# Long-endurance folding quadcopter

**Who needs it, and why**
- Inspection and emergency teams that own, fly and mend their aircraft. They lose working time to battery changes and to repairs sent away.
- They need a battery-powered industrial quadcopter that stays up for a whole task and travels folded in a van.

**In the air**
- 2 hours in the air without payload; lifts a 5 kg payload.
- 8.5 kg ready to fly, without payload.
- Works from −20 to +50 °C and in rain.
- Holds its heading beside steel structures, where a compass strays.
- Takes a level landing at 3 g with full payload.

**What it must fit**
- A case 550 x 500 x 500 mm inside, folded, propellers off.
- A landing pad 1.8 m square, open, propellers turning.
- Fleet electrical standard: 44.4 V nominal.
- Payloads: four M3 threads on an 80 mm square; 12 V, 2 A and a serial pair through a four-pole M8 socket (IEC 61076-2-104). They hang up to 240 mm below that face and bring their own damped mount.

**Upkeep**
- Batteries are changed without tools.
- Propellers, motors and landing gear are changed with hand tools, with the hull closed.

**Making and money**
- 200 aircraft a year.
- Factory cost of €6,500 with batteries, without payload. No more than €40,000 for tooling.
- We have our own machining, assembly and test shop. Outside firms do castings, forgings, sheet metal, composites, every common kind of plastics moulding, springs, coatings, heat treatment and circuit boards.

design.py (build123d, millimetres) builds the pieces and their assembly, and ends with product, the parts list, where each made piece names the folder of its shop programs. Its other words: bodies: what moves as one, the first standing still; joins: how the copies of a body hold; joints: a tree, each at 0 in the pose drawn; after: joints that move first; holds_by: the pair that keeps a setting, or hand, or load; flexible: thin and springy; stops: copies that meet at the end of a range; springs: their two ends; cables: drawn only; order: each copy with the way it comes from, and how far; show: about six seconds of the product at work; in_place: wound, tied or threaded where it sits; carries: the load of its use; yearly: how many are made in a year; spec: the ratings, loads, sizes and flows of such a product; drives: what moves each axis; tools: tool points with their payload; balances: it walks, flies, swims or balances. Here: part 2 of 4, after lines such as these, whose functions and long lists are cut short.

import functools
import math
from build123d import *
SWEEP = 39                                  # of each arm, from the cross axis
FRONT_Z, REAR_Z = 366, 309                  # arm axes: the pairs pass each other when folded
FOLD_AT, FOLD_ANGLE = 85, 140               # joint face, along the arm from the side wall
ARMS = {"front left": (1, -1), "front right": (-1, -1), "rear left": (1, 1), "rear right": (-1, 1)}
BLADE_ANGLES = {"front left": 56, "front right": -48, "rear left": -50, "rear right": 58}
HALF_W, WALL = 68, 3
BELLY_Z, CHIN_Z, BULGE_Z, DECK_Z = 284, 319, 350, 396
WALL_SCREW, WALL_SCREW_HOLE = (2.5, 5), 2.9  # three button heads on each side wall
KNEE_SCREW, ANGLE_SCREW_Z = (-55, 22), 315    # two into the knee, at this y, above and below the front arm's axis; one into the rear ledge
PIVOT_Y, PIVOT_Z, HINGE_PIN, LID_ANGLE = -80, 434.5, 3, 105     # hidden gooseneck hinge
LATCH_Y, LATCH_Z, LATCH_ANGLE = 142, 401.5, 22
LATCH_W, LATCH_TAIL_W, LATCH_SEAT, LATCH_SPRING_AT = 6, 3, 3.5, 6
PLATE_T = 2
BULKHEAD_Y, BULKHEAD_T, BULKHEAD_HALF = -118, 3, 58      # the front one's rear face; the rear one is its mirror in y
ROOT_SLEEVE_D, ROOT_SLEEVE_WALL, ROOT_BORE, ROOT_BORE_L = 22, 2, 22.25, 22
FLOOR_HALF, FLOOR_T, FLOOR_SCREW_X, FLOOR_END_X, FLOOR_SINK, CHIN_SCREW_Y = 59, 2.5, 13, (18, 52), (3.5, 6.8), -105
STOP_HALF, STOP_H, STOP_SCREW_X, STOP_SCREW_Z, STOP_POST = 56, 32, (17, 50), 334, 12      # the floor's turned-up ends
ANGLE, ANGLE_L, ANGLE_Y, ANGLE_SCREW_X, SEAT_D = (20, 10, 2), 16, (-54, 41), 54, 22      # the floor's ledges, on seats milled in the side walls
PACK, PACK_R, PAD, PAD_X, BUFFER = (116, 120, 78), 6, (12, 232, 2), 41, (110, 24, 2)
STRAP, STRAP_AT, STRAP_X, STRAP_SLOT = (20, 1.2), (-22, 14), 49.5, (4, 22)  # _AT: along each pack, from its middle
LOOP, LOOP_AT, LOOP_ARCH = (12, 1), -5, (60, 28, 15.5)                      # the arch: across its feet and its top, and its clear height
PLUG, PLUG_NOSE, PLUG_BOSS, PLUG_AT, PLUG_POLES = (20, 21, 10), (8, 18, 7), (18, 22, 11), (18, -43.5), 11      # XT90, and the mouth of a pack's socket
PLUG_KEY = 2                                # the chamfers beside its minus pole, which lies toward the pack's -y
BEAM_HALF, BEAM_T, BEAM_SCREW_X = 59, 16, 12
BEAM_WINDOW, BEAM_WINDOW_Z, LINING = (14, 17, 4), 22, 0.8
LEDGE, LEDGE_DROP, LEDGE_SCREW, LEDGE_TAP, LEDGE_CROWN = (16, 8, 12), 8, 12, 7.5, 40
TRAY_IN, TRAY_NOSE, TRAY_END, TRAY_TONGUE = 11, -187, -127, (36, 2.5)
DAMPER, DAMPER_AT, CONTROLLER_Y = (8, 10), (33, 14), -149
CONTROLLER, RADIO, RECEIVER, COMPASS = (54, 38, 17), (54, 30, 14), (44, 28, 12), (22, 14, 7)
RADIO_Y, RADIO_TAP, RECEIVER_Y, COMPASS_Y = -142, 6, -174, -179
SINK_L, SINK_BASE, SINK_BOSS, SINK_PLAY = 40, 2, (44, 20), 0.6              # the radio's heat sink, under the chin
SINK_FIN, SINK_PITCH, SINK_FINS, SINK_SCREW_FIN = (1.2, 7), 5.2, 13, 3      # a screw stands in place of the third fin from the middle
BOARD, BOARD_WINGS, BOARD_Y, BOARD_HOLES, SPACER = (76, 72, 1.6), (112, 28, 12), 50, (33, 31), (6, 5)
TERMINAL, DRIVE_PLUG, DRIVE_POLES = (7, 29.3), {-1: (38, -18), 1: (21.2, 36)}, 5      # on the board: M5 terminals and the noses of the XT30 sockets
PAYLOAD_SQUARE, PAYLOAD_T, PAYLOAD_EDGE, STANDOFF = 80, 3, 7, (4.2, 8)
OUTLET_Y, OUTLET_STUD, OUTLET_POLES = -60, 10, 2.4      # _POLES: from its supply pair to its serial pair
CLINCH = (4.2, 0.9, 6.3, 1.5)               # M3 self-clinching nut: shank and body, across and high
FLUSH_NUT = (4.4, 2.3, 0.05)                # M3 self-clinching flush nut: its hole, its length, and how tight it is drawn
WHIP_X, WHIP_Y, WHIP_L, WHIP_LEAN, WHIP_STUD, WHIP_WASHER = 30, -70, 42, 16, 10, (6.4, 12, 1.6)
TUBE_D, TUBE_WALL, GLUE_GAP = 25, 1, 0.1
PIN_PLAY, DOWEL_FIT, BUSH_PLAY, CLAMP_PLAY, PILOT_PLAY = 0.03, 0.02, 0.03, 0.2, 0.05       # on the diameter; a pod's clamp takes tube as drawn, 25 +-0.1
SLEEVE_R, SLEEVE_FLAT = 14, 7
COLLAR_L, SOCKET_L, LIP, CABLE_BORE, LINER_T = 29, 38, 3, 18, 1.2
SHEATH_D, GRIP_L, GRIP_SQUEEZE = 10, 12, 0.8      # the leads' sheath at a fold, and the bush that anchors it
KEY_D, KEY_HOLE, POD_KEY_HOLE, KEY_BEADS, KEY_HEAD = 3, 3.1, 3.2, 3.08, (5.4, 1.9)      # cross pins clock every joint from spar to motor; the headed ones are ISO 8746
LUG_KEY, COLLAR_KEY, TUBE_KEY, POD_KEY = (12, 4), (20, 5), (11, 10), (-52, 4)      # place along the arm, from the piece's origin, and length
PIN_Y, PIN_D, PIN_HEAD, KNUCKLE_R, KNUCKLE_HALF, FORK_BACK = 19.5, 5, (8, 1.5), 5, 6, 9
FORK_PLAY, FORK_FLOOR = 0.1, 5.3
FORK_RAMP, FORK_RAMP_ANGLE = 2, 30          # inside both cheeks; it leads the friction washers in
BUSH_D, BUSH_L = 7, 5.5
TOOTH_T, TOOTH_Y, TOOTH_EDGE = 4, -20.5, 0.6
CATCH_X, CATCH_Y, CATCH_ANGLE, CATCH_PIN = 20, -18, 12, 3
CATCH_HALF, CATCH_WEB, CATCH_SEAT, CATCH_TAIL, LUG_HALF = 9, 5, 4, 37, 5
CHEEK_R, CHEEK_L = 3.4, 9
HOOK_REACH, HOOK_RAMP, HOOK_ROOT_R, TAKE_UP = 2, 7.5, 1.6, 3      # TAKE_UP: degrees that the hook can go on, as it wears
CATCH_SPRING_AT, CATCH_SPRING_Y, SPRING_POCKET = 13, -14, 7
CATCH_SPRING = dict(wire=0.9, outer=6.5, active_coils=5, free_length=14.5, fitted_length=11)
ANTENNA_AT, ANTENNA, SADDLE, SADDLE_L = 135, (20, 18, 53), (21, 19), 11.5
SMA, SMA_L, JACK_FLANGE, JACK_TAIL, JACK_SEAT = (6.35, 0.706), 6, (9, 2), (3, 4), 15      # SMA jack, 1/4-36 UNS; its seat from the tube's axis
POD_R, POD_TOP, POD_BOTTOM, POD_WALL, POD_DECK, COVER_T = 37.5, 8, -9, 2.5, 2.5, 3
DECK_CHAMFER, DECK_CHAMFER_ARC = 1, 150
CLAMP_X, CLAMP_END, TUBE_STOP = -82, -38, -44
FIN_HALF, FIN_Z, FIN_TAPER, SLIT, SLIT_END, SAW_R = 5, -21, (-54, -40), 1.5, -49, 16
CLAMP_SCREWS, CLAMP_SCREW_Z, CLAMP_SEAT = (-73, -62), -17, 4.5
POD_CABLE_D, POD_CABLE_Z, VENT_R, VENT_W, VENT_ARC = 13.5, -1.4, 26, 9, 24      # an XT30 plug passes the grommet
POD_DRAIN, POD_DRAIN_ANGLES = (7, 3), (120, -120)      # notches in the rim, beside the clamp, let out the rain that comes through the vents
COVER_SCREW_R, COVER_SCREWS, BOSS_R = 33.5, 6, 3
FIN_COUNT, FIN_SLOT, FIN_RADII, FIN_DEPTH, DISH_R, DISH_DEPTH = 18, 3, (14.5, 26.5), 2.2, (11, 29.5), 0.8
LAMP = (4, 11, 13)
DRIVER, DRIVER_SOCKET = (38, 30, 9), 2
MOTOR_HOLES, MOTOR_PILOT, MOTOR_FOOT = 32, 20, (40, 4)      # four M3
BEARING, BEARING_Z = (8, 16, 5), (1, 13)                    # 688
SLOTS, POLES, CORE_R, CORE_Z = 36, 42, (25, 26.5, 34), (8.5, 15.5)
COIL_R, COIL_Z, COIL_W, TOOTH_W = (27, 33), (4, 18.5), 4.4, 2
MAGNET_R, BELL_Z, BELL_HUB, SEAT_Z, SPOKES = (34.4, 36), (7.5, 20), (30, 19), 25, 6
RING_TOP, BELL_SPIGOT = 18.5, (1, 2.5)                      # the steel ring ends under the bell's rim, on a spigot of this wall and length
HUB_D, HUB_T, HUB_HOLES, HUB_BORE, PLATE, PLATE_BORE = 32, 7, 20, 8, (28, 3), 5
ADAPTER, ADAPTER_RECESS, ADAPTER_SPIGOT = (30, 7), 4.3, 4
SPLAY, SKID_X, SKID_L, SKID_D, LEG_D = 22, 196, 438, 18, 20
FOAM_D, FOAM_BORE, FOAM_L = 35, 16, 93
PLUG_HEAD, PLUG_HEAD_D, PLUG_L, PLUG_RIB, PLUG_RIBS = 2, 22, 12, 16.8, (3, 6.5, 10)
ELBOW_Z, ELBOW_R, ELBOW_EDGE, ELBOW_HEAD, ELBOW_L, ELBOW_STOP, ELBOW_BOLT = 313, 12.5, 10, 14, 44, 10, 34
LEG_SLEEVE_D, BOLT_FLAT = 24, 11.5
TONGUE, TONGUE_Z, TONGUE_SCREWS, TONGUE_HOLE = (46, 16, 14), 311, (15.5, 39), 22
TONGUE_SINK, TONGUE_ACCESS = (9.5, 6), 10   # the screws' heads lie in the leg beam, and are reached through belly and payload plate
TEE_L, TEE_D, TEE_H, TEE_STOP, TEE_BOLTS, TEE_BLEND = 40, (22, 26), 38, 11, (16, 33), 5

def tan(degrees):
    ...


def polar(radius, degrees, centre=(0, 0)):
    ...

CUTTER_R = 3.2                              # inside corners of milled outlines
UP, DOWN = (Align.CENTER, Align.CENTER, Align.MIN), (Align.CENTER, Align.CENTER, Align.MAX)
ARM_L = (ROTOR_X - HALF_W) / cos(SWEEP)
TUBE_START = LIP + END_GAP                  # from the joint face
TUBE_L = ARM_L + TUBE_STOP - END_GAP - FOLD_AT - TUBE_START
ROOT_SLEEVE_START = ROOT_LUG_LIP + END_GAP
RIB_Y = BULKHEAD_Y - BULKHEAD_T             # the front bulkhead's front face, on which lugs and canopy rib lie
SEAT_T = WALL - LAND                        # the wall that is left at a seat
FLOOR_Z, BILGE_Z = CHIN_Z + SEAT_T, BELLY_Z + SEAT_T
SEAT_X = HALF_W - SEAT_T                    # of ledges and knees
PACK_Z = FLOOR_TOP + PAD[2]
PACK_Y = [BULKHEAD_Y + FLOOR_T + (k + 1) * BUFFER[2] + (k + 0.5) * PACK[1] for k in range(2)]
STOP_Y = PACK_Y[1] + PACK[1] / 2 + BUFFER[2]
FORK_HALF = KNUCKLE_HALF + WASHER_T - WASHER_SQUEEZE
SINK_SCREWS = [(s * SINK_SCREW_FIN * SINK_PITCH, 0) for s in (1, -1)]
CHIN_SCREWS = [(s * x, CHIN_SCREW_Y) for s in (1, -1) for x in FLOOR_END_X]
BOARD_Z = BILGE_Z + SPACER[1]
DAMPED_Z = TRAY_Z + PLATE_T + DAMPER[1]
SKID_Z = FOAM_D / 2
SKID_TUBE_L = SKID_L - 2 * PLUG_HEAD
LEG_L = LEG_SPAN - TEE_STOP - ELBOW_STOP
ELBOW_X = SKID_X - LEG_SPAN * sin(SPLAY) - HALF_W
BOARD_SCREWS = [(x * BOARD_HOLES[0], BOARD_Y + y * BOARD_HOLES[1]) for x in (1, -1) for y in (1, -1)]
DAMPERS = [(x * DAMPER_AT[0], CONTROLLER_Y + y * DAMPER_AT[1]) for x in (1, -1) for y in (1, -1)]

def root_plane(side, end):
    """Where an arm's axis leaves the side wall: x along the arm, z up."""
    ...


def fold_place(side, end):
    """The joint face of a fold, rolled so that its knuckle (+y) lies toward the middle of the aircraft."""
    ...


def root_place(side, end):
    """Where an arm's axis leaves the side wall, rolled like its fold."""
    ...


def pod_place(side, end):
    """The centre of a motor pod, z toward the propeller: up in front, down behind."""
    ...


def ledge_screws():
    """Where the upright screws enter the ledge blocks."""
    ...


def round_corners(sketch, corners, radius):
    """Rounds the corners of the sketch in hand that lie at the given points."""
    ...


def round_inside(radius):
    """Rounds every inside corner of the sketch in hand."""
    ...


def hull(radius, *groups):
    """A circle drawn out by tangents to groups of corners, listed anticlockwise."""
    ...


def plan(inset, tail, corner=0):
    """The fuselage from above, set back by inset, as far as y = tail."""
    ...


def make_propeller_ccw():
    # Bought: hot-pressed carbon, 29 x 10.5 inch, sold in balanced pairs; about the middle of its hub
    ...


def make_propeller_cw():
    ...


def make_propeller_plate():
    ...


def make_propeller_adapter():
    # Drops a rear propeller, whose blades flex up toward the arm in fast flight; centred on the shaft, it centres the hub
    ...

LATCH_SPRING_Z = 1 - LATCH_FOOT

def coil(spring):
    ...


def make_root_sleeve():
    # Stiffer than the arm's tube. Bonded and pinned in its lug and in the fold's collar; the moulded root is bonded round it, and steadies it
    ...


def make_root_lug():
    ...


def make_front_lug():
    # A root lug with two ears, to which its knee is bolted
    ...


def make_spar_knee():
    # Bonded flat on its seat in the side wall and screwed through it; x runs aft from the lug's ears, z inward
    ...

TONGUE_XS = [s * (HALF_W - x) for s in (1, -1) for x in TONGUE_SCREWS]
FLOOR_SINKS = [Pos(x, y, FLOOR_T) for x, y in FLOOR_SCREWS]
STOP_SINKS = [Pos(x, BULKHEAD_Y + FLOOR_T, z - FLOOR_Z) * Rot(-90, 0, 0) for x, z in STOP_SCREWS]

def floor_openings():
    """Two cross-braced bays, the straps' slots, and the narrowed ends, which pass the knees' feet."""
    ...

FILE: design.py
def make_battery_floor():
    # A shear panel, screwed to both bulkheads, chin, ledges and leg beam: with belly and walls it makes the box that resists twist between the arm pairs.
    # Its turned-up ends stop the packs, and every screw and nut is flush, so that nothing stands up under them
    t, length = FLOOR_T, STOP_Y + FLOOR_T - BULKHEAD_Y
    with BuildPart() as part:
        with BuildSketch(Plane.YZ):
            with Locations((BULKHEAD_Y, 0)):
                RectangleRounded(length, 2 * STOP_H, 2 * t, align=(Align.MIN, Align.MIN))
                Rectangle(length, STOP_H, align=(Align.MIN, Align.MIN), mode=Mode.INTERSECT)
            with Locations((BULKHEAD_Y + t, t)):
                RectangleRounded(length - 2 * t, 2 * STOP_H, t, align=(Align.MIN, Align.MIN), mode=Mode.SUBTRACT)
        extrude(amount=FLOOR_HALF, both=True)
        extrude(floor_openings(), amount=STOP_H, dir=(0, 0, 1), mode=Mode.SUBTRACT)
        with Locations(*FLOOR_SINKS, *STOP_SINKS):
            CounterSinkHole(FLOOR_SINK[0] / 2, FLOOR_SINK[1] / 2, 2 * t, counter_sink_angle=90)
        with Locations(*CHIN_SCREWS):
            Hole(FLUSH_NUT[0] / 2)
    return part.part


def make_floor_ledge():
    # Sawn from angle and bonded to the side wall, in a jig that has the floor's holes; the rear pair are screwed through the wall too; from its heel, x inward and y down
    wide, high, wall = ANGLE
    with BuildPart() as part:
        with BuildSketch():
            Polygon((0, 0), (wide, 0), (wide, wall), (wall, wall), (wall, high), (0, high), align=None)
        extrude(amount=ANGLE_L / 2, both=True)
        with Locations(Plane.XZ * Pos(SEAT_X - ANGLE_SCREW_X, 0)):
            Hole(CLINCH[0] / 2)
        with Locations(Plane.YZ * Pos(FLOOR_Z - ANGLE_SCREW_Z, 0)):
            Hole(WALL_SCREW[0] / 2)
    return part.part


def make_avionics_tray():
    # Its tongue lies in the bulkhead's slot
    with BuildPart() as part:
        with BuildSketch() as sketch:
            add(plan(TRAY_IN, 0))
            with Locations((0, (TRAY_NOSE + TRAY_END) / 2)):
                Rectangle(2 * HALF_W, TRAY_END - TRAY_NOSE, mode=Mode.INTERSECT)
            with Locations((0, RIB_Y + TRAY_TONGUE[1] - 5)):
                Rectangle(TRAY_TONGUE[0], 10)
            round_corners(sketch, [(s * TRAY_TONGUE[0] / 2, TRAY_END) for s in (1, -1)], 1.6)
            with Locations((0, CONTROLLER_Y)):
                SlotOverall(48, 24, mode=Mode.SUBTRACT)
            with Locations(*DAMPERS, *ledge_screws()):
                Circle(1.7, mode=Mode.SUBTRACT)
        extrude(amount=PLATE_T)
    return part.part


def make_damped_plate():
    with BuildPart() as part:
        with BuildSketch():
            RectangleRounded(2 * DAMPER_AT[0] + 11, 2 * DAMPER_AT[1] + 11, 5)
            with GridLocations(2 * DAMPER_AT[0], 2 * DAMPER_AT[1], 2, 2):
                Circle(1.7, mode=Mode.SUBTRACT)
        extrude(amount=PLATE_T)
    return part.part


# ================================================================ other inner pieces

TONGUE_SEAT = TONGUE_Z - TONGUE[2] / 2
BEAM_TAPS = dict(floor=8.5, payload=13)


def make_leg_beam():
    # Joins the two legs across the belly, and carries floor and payload
    seat, top, step = TONGUE_SEAT - BILGE_Z, FLOOR_Z - BILGE_Z, HALF_W - TONGUE[0] - CUTTER_R
    right = [(BEAM_HALF - 5, 0), (BEAM_HALF, 5), (BEAM_HALF, seat), (step, seat), (step, top)]
    with BuildPart() as part:
        with BuildSketch(Plane.XZ):
            Polygon(*right, *[(-x, z) for x, z in right[::-1]], align=None)
            round_inside(CUTTER_R)
            with Locations((0, BEAM_WINDOW_Z)):
                RectangleRounded(*BEAM_WINDOW, mode=Mode.SUBTRACT)
        extrude(amount=BEAM_T / 2, both=True)
        with Locations(*[(x, 0, 0) for x in TONGUE_XS]):
            Cylinder(2.75, top, align=UP, mode=Mode.SUBTRACT)
            Cylinder(TONGUE_SINK[0] / 2, TONGUE_SINK[1], align=UP, mode=Mode.SUBTRACT)
        with Locations((FLOOR_SCREW_X, 0, top), (-FLOOR_SCREW_X, 0, top)):
            Hole(1.5, BEAM_TAPS["floor"])
        with Locations((BEAM_SCREW_X, 0, 0), (-BEAM_SCREW_X, 0, 0)):
            Cylinder(2, BEAM_TAPS["payload"], align=UP, mode=Mode.SUBTRACT)
    return part.part


def make_ledge_block():
    # Its crowned end seats in the curved nose
    length, width, height = LEDGE
    with BuildPart() as part:
        with BuildSketch(Plane.XY.offset(LEDGE_DROP - height)):
            Rectangle(length, width, align=(Align.MAX, Align.CENTER))
            with Locations((-LEDGE_CROWN - GLUE_GAP, 0)):
                Circle(LEDGE_CROWN, mode=Mode.INTERSECT)
            with Locations((-LEDGE_SCREW, 0)):
                Circle(1.5, mode=Mode.SUBTRACT)
        extrude(amount=height)
        with Locations(Plane.YZ):
            Hole(1.5, LEDGE_TAP)
    return part.part


PAYLOAD_HOLES = [(x * PAYLOAD_SQUARE / 2, y * PAYLOAD_SQUARE / 2) for x in (1, -1) for y in (1, -1)]


def payload_outline():
    half, end = PAYLOAD_SQUARE / 2 + PAYLOAD_EDGE, BOARD_Y + BOARD_HOLES[1] + PAYLOAD_EDGE
    with BuildSketch() as sketch:
        with Locations((0, (end - half) / 2)):
            RectangleRounded(2 * half, end + half, PAYLOAD_EDGE)
        with Locations((0, BOARD_Y - 3)):
            RectangleRounded(52, 66, 8, mode=Mode.SUBTRACT)
        with Locations((23, -22), (-23, -22)):
            RectangleRounded(22, 26, 6, mode=Mode.SUBTRACT)
    return sketch.sketch


def make_payload_plate():
    # Payload face: the ends of four M3 standoffs on an 80 mm square, which stand clear of the plate's own screws.
    # A payload hangs from them on its own damped mount, as a gimbal does: bolted solid, over 2 kg would bring the pitch and roll modes near the hover's speed
    with BuildPart() as part:
        extrude(payload_outline(), amount=PAYLOAD_T)
        with Locations(*PAYLOAD_HOLES):
            Hole(STANDOFF[0] / 2)
        with Locations(*BOARD_SCREWS):
            Hole(1.5)
        with Locations((BEAM_SCREW_X, 0), (-BEAM_SCREW_X, 0)):
            Hole(2.25)
        with Locations(*[(x, 0) for x in TONGUE_XS[1::2]]):      # the outer screws pass beside the plate
            Hole(TONGUE_ACCESS / 2)
    return part.part


def make_heat_sink():
    # Sealed under the chin with its fins in the airstream; the radio is screwed down on its boss, over thermal compound. z = 0 lies on the shell
    thick, high = SINK_FIN
    fins = [k * SINK_PITCH for k in range(-(SINK_FINS // 2), SINK_FINS // 2 + 1) if abs(k) != SINK_SCREW_FIN]
    with BuildPart() as part:
        Box(2 * fins[-1] + thick, SINK_L, SINK_BASE, align=DOWN)
        with Locations(*[(x, 0, -SINK_BASE) for x in fins]):
            Box(thick, SINK_L, high, align=DOWN)
        with BuildSketch():
            SlotOverall(*SINK_BOSS)
        extrude(amount=SEAT_T)
        with Locations(*SINK_SCREWS):
            Hole(1.7)
    return part.part


def make_battery_pad():
    # A runner of self-adhesive foam
    with BuildPart() as part:
        with BuildSketch():
            RectangleRounded(PAD[0], PAD[1], 3)
        extrude(amount=PAD[2])
    return part.part


def make_pack_buffer():
    # Self-adhesive foam at each end of the bay and between the packs; it takes up their tolerance and swelling
    with BuildPart() as part:
        with BuildSketch():
            RectangleRounded(BUFFER[0], BUFFER[1], 3)
        extrude(amount=BUFFER[2])
    return part.part


def make_board_spacer():
    with BuildPart() as part:
        Cylinder(SPACER[0] / 2, SPACER[1], align=UP)
        Hole(1.6)
    return part.part


def make_power_board():
    # Distribution, current and voltage sensing, and the payload's converter; those for avionics and radio are on its wings
    with BuildPart() as part:
        with BuildSketch():
            Rectangle(BOARD[0], BOARD[1])
            with Locations((0, BOARD_WINGS[2])):
                Rectangle(*BOARD_WINGS[:2])
            round_inside(1)
            with GridLocations(2 * BOARD_HOLES[0], 2 * BOARD_HOLES[1], 2, 2):
                Circle(1.6, mode=Mode.SUBTRACT)
            with Locations(TERMINAL, (-TERMINAL[0], TERMINAL[1])):
                Circle(2.65, mode=Mode.SUBTRACT)
        extrude(amount=BOARD[2])
    return part.part


# ================================================================ folds: x along the arm from the joint face, the knuckle toward +y

HINGE_FLAT = [(SLEEVE_R, -SLEEVE_FLAT), (SLEEVE_R, SLEEVE_FLAT)]
CATCH_FLAT = [(-SLEEVE_R, SLEEVE_FLAT), (-SLEEVE_R, -SLEEVE_FLAT)]
SLEEVE_BORE = TUBE_D + 2 * GLUE_GAP
# Tooth and hook meet on an arc whose centre lies HOOK_REACH beside the catch's pivot: a 5 degree wedge, which the spring drives home and no load can open
HOOK_R, HOOK_Y = CATCH_X + TOOTH_T, CATCH_Y + HOOK_REACH


def make_fold_collar():
    # Bonded and pinned on a root sleeve: the hinge's fork on one side, the catch's tooth on the other
    fork = [(PIN_Y + KNUCKLE_R, -SLEEVE_R), (PIN_Y + KNUCKLE_R, SLEEVE_R)]
    tooth = [(TOOTH_Y, SLEEVE_FLAT), (TOOTH_Y, -SLEEVE_FLAT)]
    with BuildPart() as part:
        for length, groups in ((COLLAR_L, (HINGE_FLAT, CATCH_FLAT)), (FORK_BACK, (fork, CATCH_FLAT)), (TOOTH_T, (fork, tooth))):
            extrude(Plane.YZ * hull(SLEEVE_R, *groups), amount=length, dir=(-1, 0, 0))
        with BuildSketch():
            with Locations((-TOOTH_T, HOOK_Y)):
                Rectangle(TOOTH_T, 10, align=(Align.CENTER, Align.MAX))
            with Locations((CATCH_X, HOOK_Y)):
                Circle(HOOK_R, mode=Mode.SUBTRACT)
            with Locations((CATCH_X - math.sqrt(HOOK_R ** 2 - (TOOTH_Y - HOOK_Y) ** 2), TOOTH_Y)):
                RegularPolygon(TOOTH_EDGE, 4)
        extrude(amount=SLEEVE_R, both=True, mode=Mode.SUBTRACT)
        with Locations((0, PIN_Y)):
            Cylinder(KNUCKLE_R, 2 * SLEEVE_R)
            Hole(PIN_D / 2)
        with Locations((-FORK_FLOOR, SLEEVE_R)):
            Box(20, 20, 2 * FORK_HALF, align=(Align.MIN, Align.MIN, Align.CENTER), mode=Mode.SUBTRACT)
        with BuildSketch(Plane.XZ.offset(-PIN_Y)):
            ramp = [(KNUCKLE_R - FORK_RAMP + x, FORK_HALF + x * tan(FORK_RAMP_ANGLE)) for x in (0, 2 * FORK_RAMP)]
            Polygon(*ramp, *[(x, -z) for x, z in ramp[::-1]], align=None)
        extrude(amount=KNUCKLE_R, both=True, mode=Mode.SUBTRACT)
        with Locations(Plane.YZ.offset(-LIP)):
            Cylinder((ROOT_SLEEVE_D + GLUE_GAP) / 2, COLLAR_L, align=DOWN, mode=Mode.SUBTRACT)
            Cylinder(CABLE_BORE / 2, 2 * LIP, mode=Mode.SUBTRACT)
        with Locations(Plane.XZ.offset(-SLEEVE_R) * Pos(-COLLAR_KEY[0], 0)):
            Cylinder(KEY_D / 2, 10, mode=Mode.SUBTRACT)
        for bore, x in ((ROOT_SLEEVE_D + GLUE_GAP, -COLLAR_L), (CABLE_BORE, 0)):
            chamfer([e for e in part.edges().filter_by(GeomType.CIRCLE) if abs(e.radius - bore / 2) < 1e-3 and abs(e.center().X - x) < 0.1], 0.4)
    return part.part


def make_fold_socket():
    # Bonded and pinned on an arm tube. The knuckle's flank meets the fork's floor when folded; the lug's two facets limit the catch
    facing = 180 - FOLD_ANGLE
    near = polar(1, facing - 90, polar(FORK_FLOOR, facing))
    foot = (near[0] + (near[1] + PIN_Y - SLEEVE_R) * tan(facing), SLEEVE_R - PIN_Y)
    shut, rocked = (polar(CATCH_SEAT, angle - 90, (CATCH_X, CATCH_Y)) for angle in (-TAKE_UP, CATCH_ANGLE))
    with BuildPart() as part:
        extrude(Plane.YZ * hull(SLEEVE_R, HINGE_FLAT, CATCH_FLAT), amount=SOCKET_L, dir=(1, 0, 0))
        with BuildSketch(Plane.XY.shift_origin((0, PIN_Y, 0))) as knuckle:
            add(hull(KNUCKLE_R, [foot, near]))
            Polygon((0, 0), (0, foot[1] - 1), (SOCKET_L / 2, foot[1] - 1), (SOCKET_L / 2, foot[1]), foot, align=None)
            round_corners(knuckle, [foot], CUTTER_R)
        extrude(amount=KNUCKLE_HALF, both=True)
        with BuildSketch():
            Polygon((0, 1 - SLEEVE_R), (0, shut[1] + shut[0] * tan(TAKE_UP)), polar(-0.6, -TAKE_UP, shut), polar(0.6, CATCH_ANGLE, rocked),
                    (SOCKET_L, rocked[1] + (SOCKET_L - rocked[0]) * tan(CATCH_ANGLE)), (SOCKET_L, 1 - SLEEVE_R), align=None)
        extrude(amount=LUG_HALF, both=True)
        with Locations((0, PIN_Y)):
            Hole(BUSH_D / 2)
        with Locations((CATCH_X, CATCH_Y)):
            Hole((CATCH_PIN - DOWEL_FIT) / 2)
        with Locations(Plane.YZ.offset(LIP)):
            Cylinder(SLEEVE_BORE / 2, SOCKET_L, align=UP, mode=Mode.SUBTRACT)
            Cylinder(CABLE_BORE / 2, 2 * LIP, mode=Mode.SUBTRACT)
        with Locations(Plane.XZ * Pos(TUBE_KEY[0], 0)):
            Cylinder(KEY_HOLE / 2, 2 * SLEEVE_R, align=UP, mode=Mode.SUBTRACT)
        with Locations(Plane.XZ.offset(-CATCH_SPRING_Y) * Pos(CATCH_X + CATCH_SPRING_AT, 0)):
            Cylinder(SPRING_POCKET / 2, 10, align=UP, mode=Mode.SUBTRACT)
        chamfer([e for e in part.edges().filter_by(GeomType.CIRCLE) if abs(e.radius - SLEEVE_BORE / 2) < 1e-3 and e.center().X > SOCKET_L - 1], 0.4)
        chamfer([e for e in part.edges().filter_by(GeomType.CIRCLE) if abs(e.radius - CABLE_BORE / 2) < 1e-3 and e.center().X < 1], 0.4)
    return part.part


CATCH_POCKET_Y = CATCH_SPRING_Y - CATCH_SPRING["fitted_length"] - CATCH_Y


def make_fold_catch():
    # About its pivot. The ramp rides over the tooth; the hook's face then draws the joint shut over the tooth's whole width
    inner, outer, nose = -CATCH_SEAT, -CATCH_SEAT - CATCH_WEB, -HOOK_R - HOOK_RAMP
    wrap = math.degrees(math.asin((HOOK_REACH - inner) / HOOK_R))
    throat = polar(HOOK_R, 180 + wrap, (0, HOOK_REACH))
    with BuildPart() as part:
        with BuildSketch() as side:
            with BuildLine():
                Polyline((-HOOK_R, HOOK_REACH), (-HOOK_R - 1.5, HOOK_REACH), (nose, inner - 1), (nose, outer + 1), (nose + 1, outer),
                         (CATCH_SPRING_AT + 5, outer), (CATCH_TAIL, inner - 2), (CATCH_TAIL, inner), throat)
                CenterArc((0, HOOK_REACH), HOOK_R, 180, wrap)
            make_face()
            round_corners(side, [throat], HOOK_ROOT_R)
        extrude(amount=CATCH_HALF, both=True)
        with BuildSketch() as cheek:
            add(hull(CHEEK_R, [(-CHEEK_R - 2, inner), (-CHEEK_R - 2, inner - 1), (CHEEK_R + 2, inner - 1), (CHEEK_R + 2, inner)]))
            with Locations((0, inner - 1)):
                Rectangle(2 * CHEEK_L, 2)
            round_corners(cheek, [(CHEEK_R + 2, inner), (-CHEEK_R - 2, inner)], CUTTER_R)
        extrude(amount=CATCH_HALF, both=True)
        with Locations((0, inner)):
            Box(2 * CHEEK_L, 20, 2 * (LUG_HALF + FORK_PLAY), align=(Align.CENTER, Align.MIN, Align.CENTER), mode=Mode.SUBTRACT)
        with Locations(*[(CHEEK_L, 0, s * (LUG_HALF + 5)) for s in (1, -1)]):
            Box(CATCH_TAIL, 30, 10, align=(Align.MIN, Align.CENTER, Align.CENTER), mode=Mode.SUBTRACT)
        Hole((CATCH_PIN + PIN_PLAY) / 2)
        with Locations(Plane.XZ.offset(-CATCH_POCKET_Y) * Pos(CATCH_SPRING_AT, 0)):
            Cylinder(SPRING_POCKET / 2, 5, align=DOWN, mode=Mode.SUBTRACT)
    return part.part


def make_catch_spring():
    return coil(CATCH_SPRING)


CLIP = (4, 9, 0.7)                          # DIN 6799: groove, outside, thickness
PIN_GRIP = 2 * SLEEVE_R + 0.05
PIN_L = PIN_GRIP + CLIP[2] + 1.75


def make_fold_pin():
    # Hardened and ground; from under its head
    shank, groove = (PIN_D - PIN_PLAY) / 2, PIN_GRIP + CLIP[2] + 0.05
    with BuildPart() as part:
        with BuildSketch(Plane.XZ):
            Polygon((0, -PIN_L), (shank - 0.4, -PIN_L), (shank, 0.4 - PIN_L), (shank, -groove), (CLIP[0] / 2, -groove), (CLIP[0] / 2, -PIN_GRIP),
                    (shank, -PIN_GRIP), (shank, 0), (PIN_HEAD[0] / 2, 0), (PIN_HEAD[0] / 2, PIN_HEAD[1]), (0, PIN_HEAD[1]), align=None)
        revolve(axis=Axis.Z)
    return part.part


def make_fold_bush():
    # A slip fit, bedded in retaining compound, which leaves the knuckle unstressed and seals it from the bronze
    with BuildPart() as part:
        Cylinder((BUSH_D - BUSH_PLAY) / 2, BUSH_L, align=UP)
        chamfer(part.faces().sort_by(Axis.Z)[-1].edges(), 0.3)
        Hole(PIN_D / 2)
    return part.part



ANTENNA_ON_TUBE, POD_KEY_ON_TUBE = (ARM_L + along - FOLD_AT - TUBE_START for along in (-ANTENNA_AT, POD_KEY[0]))


def tube(diameter, length, holes, wall=TUBE_WALL):
    """Along z from 0; holes: (z, direction in degrees, diameter), through one wall each."""
    with BuildPart() as part:
        Cylinder(diameter / 2, length, align=UP, rotation=(0, 0, 45))
        Hole(diameter / 2 - wall)
        for z, direction, size in holes:
            with Locations(Pos(0, 0, z) * Rot(0, 0, direction) * Rot(0, 90, 0)):
                Cylinder(size / 2, diameter, align=UP, mode=Mode.SUBTRACT)
    return part.part


ROOT_SLEEVE_HOLES = [(along - ROOT_SLEEVE_START, 90, KEY_HOLE) for along in (LUG_KEY[0], FOLD_AT - COLLAR_KEY[0])]
FRONT_TUBE_HOLES = [(TUBE_KEY[0] - TUBE_START, 270, KEY_HOLE), *[(POD_KEY_ON_TUBE, a, POD_KEY_HOLE) for a in (90, 270)]]
REAR_TUBE_HOLES = [*FRONT_TUBE_HOLES, (TUBE_KEY[0] - TUBE_START, 90, KEY_HOLE), (ANTENNA_ON_TUBE, 180, 6.5)]
LEG_HOLES = [*[(z - TEE_STOP, a, 3.1) for z in TEE_BOLTS for a in (0, 180)], *[(LEG_L + ELBOW_STOP - ELBOW_BOLT, a, 3.1) for a in (90, 270)]]


def make_front_tube():
    return tube(TUBE_D, TUBE_L, FRONT_TUBE_HOLES)


def make_rear_tube():
    return tube(TUBE_D, TUBE_L, REAR_TUBE_HOLES)


def make_leg():
    return tube(LEG_D, LEG_L, LEG_HOLES)


def make_skid():
    return tube(SKID_D, SKID_TUBE_L, [])


def make_antenna_saddle():
    # From the tube's axis; the SMA jack is screwed in from the seat before the saddle is bonded on, and the antenna screws on to the jack
    with BuildPart() as part:
        with Locations((0, 0, SADDLE[1])):
            Cylinder(SADDLE[0] / 2, SADDLE_L, align=DOWN)
        Cylinder(TUBE_D / 2 + GLUE_GAP, 2 * SADDLE[0], rotation=(0, 90, 0), mode=Mode.SUBTRACT)
        Hole(SMA[0] / 2)
        Cylinder(JACK_FLANGE[0] / 2 + 0.25, JACK_SEAT, align=UP, mode=Mode.SUBTRACT)
    return part.part


# ================================================================ motor pods: from the arm's axis, x outward, z toward the propeller

COVER_ANGLE = 180 / COVER_SCREWS
CEILING = POD_TOP - POD_DECK
SAW_Z = 1 - TUBE_D / 2 - SAW_R
POD_TAP = 6.5

def make_motor_pod():
    # A shallow can for the speed controller, with the motor on its deck and a clamp for the tube, slit for its bore's whole length.
    # The tube stops short of the bore's floor: two cross pins in line place it, set the thrust's axis and retain it
    with BuildPart() as part:
        with BuildSketch(Plane.XY.offset(POD_BOTTOM)):
            Circle(POD_R)
            Rectangle(-CLAMP_END, 2 * SLEEVE_R, align=(Align.MAX, Align.CENTER))
            round_inside(CUTTER_R)
        extrude(amount=POD_TOP - POD_BOTTOM)
        with BuildSketch(Plane.XZ.rotated((0, 0, -DECK_CHAMFER_ARC))):
            with Locations((POD_R, POD_TOP)):
                RegularPolygon(DECK_CHAMFER, 4)
        revolve(axis=Axis.Z, revolution_arc=2 * DECK_CHAMFER_ARC, mode=Mode.SUBTRACT)
        with Locations(*[(*polar(POD_R + 1, s * DECK_CHAMFER_ARC), POD_TOP) for s in (1, -1)]):
            Cone(0, DECK_CHAMFER + 1, DECK_CHAMFER + 1, align=DOWN, mode=Mode.SUBTRACT)
        extrude(Plane.YZ.offset(CLAMP_X) * hull(SLEEVE_R, [(-FIN_HALF, FIN_Z), (FIN_HALF, FIN_Z)]), amount=CLAMP_END - CLAMP_X, dir=(1, 0, 0))
        with BuildSketch(Plane.XZ) as taper:
            Polygon((FIN_TAPER[0], FIN_Z), (FIN_TAPER[0], FIN_Z - 5), (0, FIN_Z - 5), (0, -SLEEVE_R), (FIN_TAPER[1], -SLEEVE_R), align=None)
            round_corners(taper, [(FIN_TAPER[1], -SLEEVE_R)], 2 * CUTTER_R)
        extrude(amount=SLEEVE_R, both=True, mode=Mode.SUBTRACT)
        with BuildSketch(Plane.XY.offset(POD_BOTTOM)):
            Circle(POD_R - POD_WALL)
            with PolarLocations(COVER_SCREW_R, COVER_SCREWS, COVER_ANGLE):
                Circle(BOSS_R, mode=Mode.SUBTRACT)
            round_inside(-CUTTER_R)
        extrude(amount=CEILING - POD_BOTTOM, mode=Mode.SUBTRACT)
        with BuildSketch(Plane.XY.offset(CEILING)):
            Circle((MOTOR_PILOT + PILOT_PLAY) / 2)
            with PolarLocations(MOTOR_HOLES / 2, 4, 45):
                Circle(1.7)
            with PolarLocations(0, COVER_SCREWS):
                SlotArc(Edge.make_circle(VENT_R, start_angle=-VENT_ARC / 2, end_angle=VENT_ARC / 2), VENT_W)
        extrude(amount=POD_DECK, mode=Mode.SUBTRACT)
        with Locations((POD_R - 1, 0, POD_BOTTOM)):
            Box(6, LAMP[1] + 0.2, LAMP[2] - COVER_T, align=UP, mode=Mode.SUBTRACT)
        with Locations(*[Rot(0, 0, angle) * Pos(POD_R, 0, POD_BOTTOM) for angle in POD_DRAIN_ANGLES]):
            Box(4 * POD_WALL, *POD_DRAIN, align=UP, mode=Mode.SUBTRACT)
        with Locations((0, 0, POD_BOTTOM)):
            with PolarLocations(COVER_SCREW_R, COVER_SCREWS, COVER_ANGLE):
                Cylinder(1.25, POD_TAP, align=UP, mode=Mode.SUBTRACT)
        with Locations(Plane.YZ.offset(TUBE_STOP)):
            Cylinder((TUBE_D + CLAMP_PLAY) / 2, 50, align=DOWN, mode=Mode.SUBTRACT)
            with Locations((0, POD_CABLE_Z)):
                Cylinder(POD_CABLE_D / 2, 12, align=UP, mode=Mode.SUBTRACT)
        with Locations(Plane.XZ * Pos(POD_KEY[0], 0)):
            Cylinder(KEY_D / 2, 2 * SLEEVE_R + 2, rotation=(0, 0, 30), mode=Mode.SUBTRACT)
        chamfer([e for e in part.edges().filter_by(GeomType.CIRCLE) if abs(e.radius - (TUBE_D + CLAMP_PLAY) / 2) < 1e-3 and e.center().X < CLAMP_X + 1], 0.4)
        with BuildSketch(Plane.XZ):
            SlotCenterPoint((CLAMP_X, SAW_Z), (SLIT_END, SAW_Z), 2 * SAW_R)
        extrude(amount=SLIT / 2, both=True, mode=Mode.SUBTRACT)
        with Locations(*[Pos(x, 0, CLAMP_SCREW_Z) * Rot(-90, 0, 0) for x in CLAMP_SCREWS]):
            Cylinder(1.5, 30, mode=Mode.SUBTRACT)
            Cylinder(1.7, 15, align=UP, mode=Mode.SUBTRACT)
            with Locations((0, 0, CLAMP_SEAT)):
                Cylinder(3, 15, align=UP, mode=Mode.SUBTRACT)
    return part.part


def make_pod_cover():
    # The speed controller's heat sink; z = 0 is its inner face
    with BuildPart() as part:
        with BuildSketch():
            Circle(POD_R)
            with Locations((POD_R, 0)):
                RectangleRounded(2 * LAMP[0] + 0.2, LAMP[1] + 0.2, 1.6, mode=Mode.SUBTRACT)
        extrude(amount=-COVER_T)
        with BuildSketch(Plane.XY.offset(-COVER_T)):
            Circle(DISH_R[1])
            Circle(DISH_R[0], mode=Mode.SUBTRACT)
        extrude(amount=DISH_DEPTH, mode=Mode.SUBTRACT)
        with BuildSketch(Plane.XY.offset(-COVER_T)):
            with PolarLocations(sum(FIN_RADII) / 2, FIN_COUNT):
                SlotCenterToCenter(FIN_RADII[1] - FIN_RADII[0], FIN_SLOT)
        extrude(amount=FIN_DEPTH, mode=Mode.SUBTRACT)
        with Locations(Plane.XY.offset(-COVER_T).location * Rot(180, 0, 0)):
            with PolarLocations(COVER_SCREW_R, COVER_SCREWS, COVER_ANGLE):
                CounterSinkHole(1.35, 2.8, counter_sink_angle=90)
    return part.part


# ================================================================ landing gear


def along_leg(distance):
    """On the leg's axis, this far below the elbow's centre, z down the leg; in the elbow's coordinates."""
    return Pos(ELBOW_X, 0, 0) * Rot(0, 180 - SPLAY, 0) * Pos(0, 0, distance)


def make_leg_elbow():
    # From the side wall: a socket for the leg, a rounded shoulder, and a tongue that reaches in to the beam. The leg comes out when its cross bolt is drawn
    centre = (ELBOW_X, 0)
    mouth = polar(ELBOW_HEAD, SPLAY - 90, centre)
    inner, outer = polar(-ELBOW_R, SPLAY, mouth), polar(ELBOW_R, SPLAY, mouth)
    with BuildPart() as part:
        with BuildSketch(Plane.XZ):
            with BuildLine():
                Polyline((ELBOW_X, ELBOW_R), (0, ELBOW_R), (0, inner[1] + inner[0] / tan(SPLAY)), inner, outer, polar(ELBOW_R, SPLAY, centre))
                CenterArc(centre, ELBOW_R, SPLAY, 90 - SPLAY)
            make_face()
        extrude(amount=ELBOW_R, both=True)
        back = [e for f in part.faces().filter_by(Axis.Y) for e in f.edges() if e.center().Z > ELBOW_R / 2 or e.center().X > ELBOW_X + ELBOW_R]
        fillet(back, ELBOW_EDGE)
        with Locations(along_leg(ELBOW_HEAD)):
            Cylinder(LEG_SLEEVE_D / 2, ELBOW_L - ELBOW_HEAD, align=UP)
        with Locations((0, 0, TONGUE_Z - ELBOW_Z)):
            Box(*TONGUE, align=(Align.MAX, Align.CENTER, Align.CENTER))
            with Locations(*[(-x, 0) for x in TONGUE_SCREWS]):
                Cylinder(2.5, TONGUE[2], mode=Mode.SUBTRACT)
        with Locations(along_leg(ELBOW_STOP)):
            Cylinder(LEG_D / 2 + GLUE_GAP / 2, ELBOW_L, align=UP, mode=Mode.SUBTRACT)
        chamfer([e for e in part.edges().filter_by(GeomType.CIRCLE) if abs(e.radius - LEG_D / 2 - GLUE_GAP / 2) < 1e-3 and e.center().Z < -ELBOW_L / 2], 0.4)
        with Locations(*[along_leg(ELBOW_BOLT) * Rot(a, 0, 0) * Pos(0, 0, BOLT_FLAT) for a in (90, -90)]):
            Cylinder(4, 2, align=UP, mode=Mode.SUBTRACT)
            Cylinder(1.55, 6, mode=Mode.SUBTRACT)
    return part.part


def make_skid_tee():
    # The skid runs along y, the leg up z
    with BuildPart() as part:
        with BuildSketch(Plane((0, 0, 0), (0, 0, -1), (1, 0, 0))):
            with BuildLine():
                ThreePointArc((TEE_D[0] / 2, -TEE_L / 2), (TEE_D[1] / 2, 0), (TEE_D[0] / 2, TEE_L / 2))
                Polyline((TEE_D[0] / 2, TEE_L / 2), (0, TEE_L / 2), (0, -TEE_L / 2), (TEE_D[0] / 2, -TEE_L / 2))
            make_face()
        barrel = revolve(axis=Axis.Y)
        neck = Cylinder(LEG_SLEEVE_D / 2, TEE_H, align=UP)
        fillet(new_edges(barrel, neck, combined=part.part), TEE_BLEND)
        Cylinder((SKID_D + GLUE_GAP) / 2, TEE_L, rotation=(90, 0, 0), mode=Mode.SUBTRACT)
        with Locations((0, 0, TEE_STOP)):
            Cylinder((LEG_D + GLUE_GAP) / 2, TEE_H, align=UP, mode=Mode.SUBTRACT)
        chamfer([e for e in part.edges().filter_by(GeomType.CIRCLE) if e.radius < TEE_D[0] / 2 - 0.5 and e.arc_center.length > TEE_L / 2 - 1], 0.3)
        with Locations(*[Pos(0, 0, z) * Rot(0, a, 0) * Pos(0, 0, BOLT_FLAT) for z in TEE_BOLTS for a in (90, -90)]):
            Cylinder(4, 2, align=UP, mode=Mode.SUBTRACT)
            Cylinder(1.55, 6, mode=Mode.SUBTRACT)
    return part.part


def make_skid_sleeve():
    # Foam tube, stretched over the skid and kept on by the plug's head
    with BuildPart() as part:
        Cylinder(FOAM_D / 2, FOAM_L, align=UP)
        Hole(FOAM_BORE / 2)
    return part.part


def make_skid_plug():
    # Bought ribbed insert for 18 x 1 tube, its ribs as moulded; from under its head
    core = SKID_D / 2 - TUBE_WALL - 1
    with BuildPart() as part:
        with BuildSketch(Plane.XZ):
            Polygon((0, -PLUG_HEAD), (PLUG_HEAD_D / 2, -PLUG_HEAD), (PLUG_HEAD_D / 2, 0), (core, 0),
                    *[point for z in PLUG_RIBS for point in ((core, z), (PLUG_RIB / 2, z), (core, z + 1.5))], (core, PLUG_L), (0, PLUG_L), align=None)
        revolve(axis=Axis.Z)
    return part.part


# ================================================================ bought: the motor, a 68 x 7 mm outrunner, from its mounting face


def ring(inner, outer, bottom, top):
    with BuildPart() as part:
        with BuildSketch(Plane.XY.offset(bottom)):
            Circle(outer)
            Circle(inner, mode=Mode.SUBTRACT)
        extrude(amount=top - bottom)
    return part.part


def make_motor_carrier():
    top = BEARING_Z[1] + BEARING[2]
    with BuildPart() as part:
        Cylinder(MOTOR_FOOT[0] / 2, MOTOR_FOOT[1], align=UP)
        add(ring(BEARING[1] / 2 - 1, MOTOR_PILOT / 2, -1.5, top))
        add(ring(CORE_R[0] - 1.5, CORE_R[0], *CORE_Z))
        with BuildSketch(Plane.XY.offset(CORE_Z[0])):
            with PolarLocations((MOTOR_PILOT / 2 + CORE_R[0]) / 2 - 1, 8, 22.5):
                Rectangle(CORE_R[0] - MOTOR_PILOT / 2, 2)
        extrude(amount=CORE_Z[1] - CORE_Z[0] - 2)
        Hole(BEARING[1] / 2 - 1)
        with Locations(*[(0, 0, z) for z in BEARING_Z]):      # each bearing's seat ends on the shoulder between them
            Cylinder(BEARING[1] / 2, BEARING[2], align=UP, mode=Mode.SUBTRACT)
        Cylinder(BEARING[1] / 2, 2 * BEARING_Z[0] + 2, mode=Mode.SUBTRACT)
        with PolarLocations(MOTOR_HOLES / 2, 4, 45):
            Cylinder(1.5, MOTOR_FOOT[1], align=UP, mode=Mode.SUBTRACT)
    return part.part


def make_motor_core():
    # Insulated 0.2 mm laminations of silicon steel, drawn as one
    with BuildPart() as part:
        with BuildSketch(Plane.XY.offset(CORE_Z[0])):
            Circle(CORE_R[1])
            Circle(CORE_R[0], mode=Mode.SUBTRACT)
            with PolarLocations(CORE_R[1] - 0.5, SLOTS):
                Rectangle(CORE_R[2] - CORE_R[1], TOOTH_W, align=(Align.MIN, Align.CENTER))
            with PolarLocations(CORE_R[2] - 0.1, SLOTS):
                Rectangle(0.8, COIL_W, align=(Align.MAX, Align.CENTER))
        extrude(amount=CORE_Z[1] - CORE_Z[0])
    return part.part


def make_motor_winding():
    with BuildPart() as one:
        with BuildSketch(Plane.YZ.offset(COIL_R[0])):
            with Locations((0, sum(COIL_Z) / 2)):
                SlotOverall(COIL_Z[1] - COIL_Z[0], COIL_W, rotation=90)
            with Locations((0, sum(CORE_Z) / 2)):
                Rectangle(TOOTH_W, CORE_Z[1] - CORE_Z[0], mode=Mode.SUBTRACT)
        extrude(amount=COIL_R[1] - COIL_R[0])
    with BuildPart() as part:
        add(ring(COIL_R[0] - 2, COIL_R[0] + 1, COIL_Z[0] + 1, COIL_Z[0] + 3))
        with PolarLocations(0, SLOTS):
            add(one.part)
    return part.part


def make_motor_magnets():
    with BuildPart() as part:
        with BuildSketch(Plane.XY.offset(CORE_Z[0] - 0.5)):
            Circle(MAGNET_R[1])
            Circle(MAGNET_R[0], mode=Mode.SUBTRACT)
            with PolarLocations(MAGNET_R[0], POLES):
                Rectangle(2.4, 0.8, mode=Mode.SUBTRACT)
        extrude(amount=CORE_Z[1] - CORE_Z[0] + 1)
    return part.part


def make_motor_ring():
    # Low-carbon steel: it carries the magnets and closes their flux
    return ring(MAGNET_R[1], POD_R, BELL_Z[0], RING_TOP)


def make_motor_bell():
    hub, under = BELL_HUB[0] / 2, BELL_HUB[1]
    with BuildPart() as spoke:
        with BuildSketch(Plane.XZ):
            Polygon((hub - 1, under + 1), (MAGNET_R[1] + 0.5, under), (MAGNET_R[1] + 0.5, BELL_Z[1]), (COIL_R[1], BELL_Z[1] + 1), (hub - 1, SEAT_Z - 1.5), align=None)
        extrude(amount=1.75, both=True)
    with BuildPart() as part:
        add(ring(MAGNET_R[1], POD_R, RING_TOP, BELL_Z[1]))
        add(ring(MAGNET_R[1] - BELL_SPIGOT[0], MAGNET_R[1], RING_TOP - BELL_SPIGOT[1], BELL_Z[1]))
        add(ring(BEARING[0] / 2, hub, under, SEAT_Z))
        add(ring(BEARING[0] / 2, BEARING[0] / 2 + 1.2, BEARING_Z[1] + BEARING[2], under))
        with PolarLocations(0, SPOKES):
            add(spoke.part)
        with PolarLocations(HUB_HOLES / 2, 4):
            Hole(1.5)
    return part.part


def make_motor_shaft():
    # With its circlip under the lower bearing; its top centres the propeller
    with BuildPart() as part:
        with Locations((0, 0, BEARING_Z[0] - 2)):
            Cylinder(BEARING[0] / 2, SEAT_Z + 6 - BEARING_Z[0], align=UP)
        chamfer(part.edges().filter_by(GeomType.CIRCLE), 0.5)
        add(ring(1, BEARING[0] / 2 + 1.3, BEARING_Z[0] - 0.8, BEARING_Z[0]))
    return part.part


def make_bearing_outer():
    return ring(BEARING[0] / 2 + 1.4, BEARING[1] / 2, 0, BEARING[2])


def make_bearing_inner():
    return ring(BEARING[0] / 2, BEARING[0] / 2 + 1.3, 0, BEARING[2])


# ================================================================ bought: electrics and small parts


def case(size, corner=2):
    """A cased unit that stands on z = 0."""
    with BuildPart() as part:
        with BuildSketch():
            RectangleRounded(size[0], size[1], corner)
        extrude(amount=size[2])
    return part.part


def make_lamp():
    with BuildPart() as part:
        with BuildSketch():
            with Locations((POD_R, 0)):
                RectangleRounded(2 * LAMP[0], LAMP[1], 1.6)
            Circle(POD_R, mode=Mode.INTERSECT)
        extrude(amount=LAMP[2])
    return part.part


def make_speed_controller():
    # Sockets for the XT30 and throttle plugs at its inner end, for the motor's MR30 plug at its outer end, and for the lamp's in its side
    with BuildPart() as part:
        add(case((DRIVER[0] - 2 * DRIVER_SOCKET, *DRIVER[1:])))
        with Locations((-DRIVER[0] / 2, 0, DRIVER[2])):
            Box(DRIVER_SOCKET, 20, 6, align=(Align.MIN, Align.CENTER, Align.MAX))
        with Locations((DRIVER[0] / 2, -4.5, DRIVER[2])):
            Box(DRIVER_SOCKET, 13, 6, align=(Align.MAX, Align.CENTER, Align.MAX))
    return part.part


def pack_end():
    with BuildSketch() as sketch:
        RectangleRounded(PACK[0], PACK[2], PACK_R, align=(Align.CENTER, Align.MIN))
    return sketch.sketch


def plug_nose(tight=0):
    """Across an XT90's nose (y, z); its chamfers let it in one way only."""
    with BuildSketch() as sketch:
        Rectangle(PLUG_NOSE[1], PLUG_NOSE[2])
        chamfer(sketch.vertices().group_by(Axis.X)[0], PLUG_KEY)
        if tight:
            offset(amount=tight / 2, kind=Kind.INTERSECTION)
    return sketch.sketch


def make_battery_pack():
    # With its XT90-S socket lying on top, the mouth toward -x and the plus pole toward +y
    with BuildPart() as part:
        extrude(Plane.XZ * pack_end(), amount=PACK[1] / 2, both=True)
        with Locations((*PLUG_AT, PACK[2])):
            Box(*PLUG_BOSS, align=(Align.MIN, Align.CENTER, Align.MIN))
        extrude(Pos(*PLUG_AT, PACK[2] + PLUG[2] / 2) * (Plane.YZ * plug_nose()), amount=PLUG_NOSE[0] + 1, dir=(1, 0, 0), mode=Mode.SUBTRACT)
    return part.part


def band(inside, width, thickness):
    """Webbing round an outline (x, z)."""
    with BuildPart() as part:
        with BuildSketch(Plane.XZ):
            add(inside)
            offset(amount=thickness)
            add(inside, mode=Mode.SUBTRACT)
        extrude(amount=width / 2, both=True)
    return part.part


def make_lifting_loop():
    # Taped round a pack, and slack on top for two fingers; from the pack's underside
    feet, top, high = LOOP_ARCH
    arch = [(feet / 2, PACK[2]), (top / 2, PACK[2] + high), (-top / 2, PACK[2] + high), (-feet / 2, PACK[2])]
    with BuildSketch() as inside:
        add(pack_end())
        Polygon(*arch, align=None)
        round_corners(inside, arch, PACK_R)
    return band(inside.sketch, *LOOP)


def make_battery_strap():
    # Captive in two slots of the floor, and closed over a pack; from the floor's underside
    under = PACK_Z - FLOOR_Z
    right = [(STRAP_X, 0), (STRAP_X, FLOOR_T + 0.2), polar(PACK_R - 0.2, -40, (PACK[0] / 2 - PACK_R, under + PACK_R))]
    with BuildSketch() as inside:
        with Locations((0, under)):
            add(pack_end())
        Polygon(*right, *[(-x, z) for x, z in right[::-1]], align=None)
    return band(inside.sketch, *STRAP)


def make_battery_plug():
    # On the aircraft's leads; from the middle of its shoulder
    with BuildPart() as part:
        Box(*PLUG, align=(Align.MAX, Align.CENTER, Align.CENTER))
        extrude(Plane.YZ * plug_nose(0.04), amount=PLUG_NOSE[0], dir=(1, 0, 0))
    return part.part


def make_radio():
    with BuildPart() as part:
        add(case(RADIO))
        with Locations(*SINK_SCREWS):
            Cylinder(1.5, RADIO_TAP, align=UP, mode=Mode.SUBTRACT)
    return part.part


def make_damper():
    with BuildPart() as part:
        Cylinder(DAMPER[0] / 2, DAMPER[1], align=UP)
        with Locations(Pos(0, 0, DAMPER[1]), Rot(180, 0, 0)):
            Hole(1.5, 4)
    return part.part


def grommet(opening, length):
    """A rubber bush for an opening, from under its flange."""
    flange, bore = offset(opening, 1.5), offset(opening, -LINING)
    with BuildPart() as part:
        extrude(opening, amount=length)
        extrude(flange, amount=-1)
        extrude(bore, amount=length, both=True, mode=Mode.SUBTRACT)
    return part.part


def make_fold_liner():
    # The sheath slides on it where it bends out of a folded joint; its rounded mouth is at z = 0
    with BuildPart() as part:
        add(ring(CABLE_BORE / 2 - LINER_T, CABLE_BORE / 2, 0, LIP))
        fillet(part.faces().sort_by(Axis.Z)[0].inner_wires()[0].edges(), 1)
    return part.part


def make_sheath_grip():
    # Slit, so that it goes on over the sheath; bonded in the root sleeve, it squeezes the sheath on its leads and holds both
    return ring((SHEATH_D - GRIP_SQUEEZE) / 2, CABLE_BORE / 2, 0, GRIP_L)


def make_antenna():
    with BuildPart() as part:
        Cone(ANTENNA[0] / 2, ANTENNA[1] / 2, ANTENNA[2], align=UP)
        fillet(part.faces().sort_by(Axis.Z)[-1].edges(), 2)
        Cylinder(SMA[0] / 2, SMA_L + 1, align=UP, mode=Mode.SUBTRACT)
    return part.part


JACK_L = SADDLE[1] - JACK_SEAT + SMA_L


def make_antenna_jack():
    # From its shoulder
    with BuildPart() as part:
        Cylinder(SMA[0] / 2, JACK_L, align=UP)
        Cylinder(JACK_FLANGE[0] / 2, JACK_FLANGE[1], align=DOWN)
        Cylinder(JACK_TAIL[0] / 2, JACK_FLANGE[1] + JACK_TAIL[1], align=DOWN)
    return part.part


def make_whip():
    # Its threaded base passes through the ramp, toward +z
    with BuildPart() as part:
        Cylinder(3, WHIP_STUD, align=UP)
        Cylinder(4.5, 3, align=DOWN)
        with Locations(Pos(0, 0, -2) * Rot(0, -WHIP_LEAN, 0)):
            Cylinder(1, WHIP_L, align=DOWN)
    return part.part


def make_outlet():
    # M8 x 1, IEC 61076-2-104, four poles: 1 is 12 V, 3 is ground, 2 and 4 are the flight controller's serial pair; from its shoulder
    with BuildPart() as part:
        Cylinder(4, OUTLET_STUD, align=UP)
        Cylinder(5.5, 5, align=DOWN)
        with Locations((0, 0, -5)):
            Cylinder(3, 4, align=UP, mode=Mode.SUBTRACT)
    return part.part


def screw(kind, d, length):
    """A screw along z, from the face that bears on the work."""
    wide, high, key = {("cap", 3): (5.5, 3, 2.5), ("cap", 5): (8.5, 5, 4), ("button", 2.5): (4.7, 1.4, 1.5), ("button", 3): (5.7, 1.65, 2),
                       ("button", 4): (7.6, 2.2, 2.5), ("sunk", 2.5): (5.6, 1.55, 1.5), ("sunk", 3): (6.72, 1.86, 2), ("sunk", 4): (8.96, 2.48, 2.5)}[kind, d]
    r, tip = d / 2, 0.12 * d
    head = {"cap": [(r, 0), (wide / 2, 0), (wide / 2, 0.9 * high), (0.45 * wide, high), (0, high)],
            "button": [(r, 0), (wide / 2, 0), (wide / 2, 0.15 * high), (0.456 * wide, 0.4 * high), (0.25 * wide, high), (0, high)],
            "sunk": [(r, -high), (wide / 2, 0), (0, 0)]}[kind]
    with BuildPart() as part:
        with BuildSketch(Plane.XZ):
            Polygon((0, -length), (r - tip, -length), (r, tip - length), *head, align=None)
        revolve(axis=Axis.Z)
        with BuildSketch(Plane.XY.offset(head[-1][1])):
            RegularPolygon(key / 2, 6, major_radius=False)
        extrude(amount=-0.55 * high, mode=Mode.SUBTRACT)
    return part.part


def nut(d, flats, high, collar=0):
    with BuildPart() as part:
        with BuildSketch():
            RegularPolygon(flats / 2, 6, major_radius=False)
        extrude(amount=high)
        if collar:
            with Locations((0, 0, high)):
                Cone(0.47 * flats, 0.4 * flats, collar, align=UP)
        Hole(d / 2)
    return part.part


def make_clinch_nut():
    with BuildPart() as part:
        Cylinder(CLINCH[0] / 2, CLINCH[1], align=DOWN)
        Cylinder(CLINCH[2] / 2, CLINCH[3], align=UP)
        Hole(1.5)
    return part.part


def make_flush_nut():
    # Its hexagon head sinks into the floor's upper face; drawn round
    return ring(1.5, (FLUSH_NUT[0] + FLUSH_NUT[2]) / 2, 0, FLUSH_NUT[1])


def dowel(d, length):
    with BuildPart() as part:
        Cylinder(d / 2, length, align=UP)
        chamfer(part.edges().filter_by(GeomType.CIRCLE), d / 10)
    return part.part


def grooved_pin(length):
    """From under its round head; the shank is drawn over its beads."""
    r, (wide, high) = KEY_BEADS / 2, KEY_HEAD
    with BuildPart() as part:
        with BuildSketch(Plane.XZ):
            with BuildLine():
                Polyline((0, high), (0, -length), (r - 0.3, -length), (r, 0.4 - length), (r, 0), (wide / 2, 0))
                TangentArc((0, high), (wide / 2, 0), tangent=(1, 0))
            make_face()
        revolve(axis=Axis.Z)
    return part.part


def make_e_clip():
    with BuildPart() as part:
        add(ring(CLIP[0] / 2, CLIP[1] / 2, 0, CLIP[2]))
        with BuildSketch():
            Polygon((0, 0), polar(CLIP[1], -30), polar(CLIP[1], 30), align=None)
        extrude(amount=CLIP[2], mode=Mode.SUBTRACT)
    return part.part


# ================================================================ where the copies stand

FLIP = Rot(180, 0, 0)
SIDES = (1, -1)
REAR = list(ARMS.values())[2:]
FOLDS = [fold_place(*arm) for arm in ARMS.values()]
ROOTS = [root_place(*arm) for arm in ARMS.values()]
LUGS = [root * Rot(0, 0, SWEEP) for root in ROOTS]
PODS = [pod_place(*arm) for arm in ARMS.values()]
MOTORS = [pod * Pos(0, 0, POD_TOP) for pod in PODS]
ROTORS = [Pos(motor.position) * Rot(0, 0, angle) * Rot(0 if end < 0 else 180, 0, 0) for motor, angle, (_, end) in zip(MOTORS, BLADE_ANGLES.values(), ARMS.values())]
SEATS = [rotor * Pos(0, 0, SEAT_Z + (ADAPTER[1] if end > 0 else 0)) for rotor, (_, end) in zip(ROTORS, ARMS.values())]
HUBS = [Pos((seat * Pos(0, 0, HUB_T / 2)).position) * Rot(0, 0, angle) for seat, angle in zip(SEATS, BLADE_ANGLES.values())]
PINS = [Pos((fold * Pos(0, PIN_Y, 0)).position) * Pos(0, 0, SLEEVE_R) for fold in FOLDS]
CATCHES = [fold * Pos(CATCH_X, CATCH_Y, 0) for fold in FOLDS]
CATCH_SPRINGS = [fold * Pos(CATCH_X + CATCH_SPRING_AT, CATCH_SPRING_Y, 0) * Rot(90, 0, 0) for fold in FOLDS]
SADDLES = [root_plane(*arm).location * Pos(ARM_L - ANTENNA_AT, 0, 0) for arm in REAR]
TURNS = [Rot(0, 0, 0), Rot(0, 0, 180)]                     # left, right
ELBOWS = [turn * Pos(HALF_W, 0, ELBOW_Z) for turn in TURNS]
SKIDS = [turn * Pos(SKID_X, 0, SKID_Z) for turn in TURNS]
TEES = [skid * Rot(0, -SPLAY, 0) for skid in SKIDS]
SKID_ENDS = [skid * Rot(s * 90, 0, 0) * Pos(0, 0, -SKID_L / 2) for skid in SKIDS for s in SIDES]
LEG_BOLTS = [place for tee, elbow in zip(TEES, ELBOWS)
             for place in (*[tee * Pos(0, 0, z) * Rot(0, 90, 0) for z in TEE_BOLTS], elbow * along_leg(ELBOW_BOLT) * Rot(90, 0, 0))]
PACKS = [Pos(0, PACK_Y[0], PACK_Z) * Rot(0, 0, 180), Pos(0, PACK_Y[1], PACK_Z)]
PLUGS = [place * Pos(*PLUG_AT, PACK[2] + PLUG[2] / 2) for place in PACKS]
ANGLES = [Pos(s * SEAT_X, y, FLOOR_Z) * Rot(0, 0, 90 + 90 * s) * Rot(-90, 0, 0) for s in SIDES for y in ANGLE_Y]
KNEES = [Plane((s * SEAT_X, RIB_Y, FRONT_Z), (0, 1, 0), (-s, 0, 0)).location for s in SIDES]
SINK = Pos(0, RADIO_Y, CHIN_Z)
PIVOT, LATCH = Pos(0, PIVOT_Y, PIVOT_Z), Pos(0, LATCH_Y, LATCH_Z)
LATCH_SPRING_PLACE = LATCH * Pos(0, LATCH_SPRING_AT, LATCH_SPRING_Z)
BOARD_TOP, CONTROLLER_Z = BOARD_Z + BOARD[2], DAMPED_Z + PLATE_T


def upright(y, z):
    """For a plate that stands across the fuselage, with its rear face at y."""
    return Pos(0, y, z) * Rot(90, 0, 0)


def bulkhead(end):
    """The face of the front or rear bulkhead that looks toward the middle of the aircraft."""
    return Pos(0, -end * BULKHEAD_Y, 0) * Rot(0, 0, 0 if end > 0 else 180) * Rot(90, 0, 0)


def circle_of(diameter, count, start=0):
    return [Pos(*polar(diameter / 2, start + 360 * k / count)) for k in range(count)]


BUFFERS = [*[upright(y, FLOOR_Z + STOP_H - BUFFER[1] / 2) for y in (PACK_Y[0] - PACK[1] / 2, STOP_Y)], upright(PACK_Y[1] - PACK[1] / 2, PACK_Z + PACK[2] / 2)]

if __name__ == "__main__":
    collar, socket, catch, catch_spring, pin, bush, clip = (make() for make in (
        make_fold_collar, make_fold_socket, make_fold_catch, make_catch_spring, make_fold_pin, make_fold_bush, make_e_clip))
    front_tube, rear_tube, saddle, antenna, pod, cover, lamp = (make() for make in (
        make_front_tube, make_rear_tube, make_antenna_saddle, make_antenna, make_motor_pod, make_pod_cover, make_lamp))
    carrier, core, winding, magnets, rotor_ring, bell, shaft, outer_ring, inner_ring = (make() for make in (
        make_motor_carrier, make_motor_core, make_motor_winding, make_motor_magnets, make_motor_ring, make_motor_bell, make_motor_shaft, make_bearing_outer, make_bearing_inner))
    clockwise, anticlockwise, plate, elbow, leg, tee, skid, sleeve, skid_plug = (make() for make in (
        make_propeller_cw, make_propeller_ccw, make_propeller_plate, make_leg_elbow, make_leg, make_skid_tee, make_skid, make_skid_sleeve, make_skid_plug))
    ledge, floor_ledge, spacer, pad, buffer, pack, loop, strap, battery_plug, damper = (make() for make in (
        make_ledge_block, make_floor_ledge, make_board_spacer, make_battery_pad, make_pack_buffer, make_battery_pack, make_lifting_loop, make_battery_strap,
        make_battery_plug, make_damper))
    lug, root_sleeve, adapter, clinch_nut, driver, liner, jack = (make() for make in (
        make_root_lug, make_root_sleeve, make_propeller_adapter, make_clinch_nut, make_speed_controller, make_fold_liner, make_antenna_jack))
    front_lug, knee, grip, flush_nut = make_front_lug(), make_spar_knee(), make_sheath_grip(), make_flush_nut()
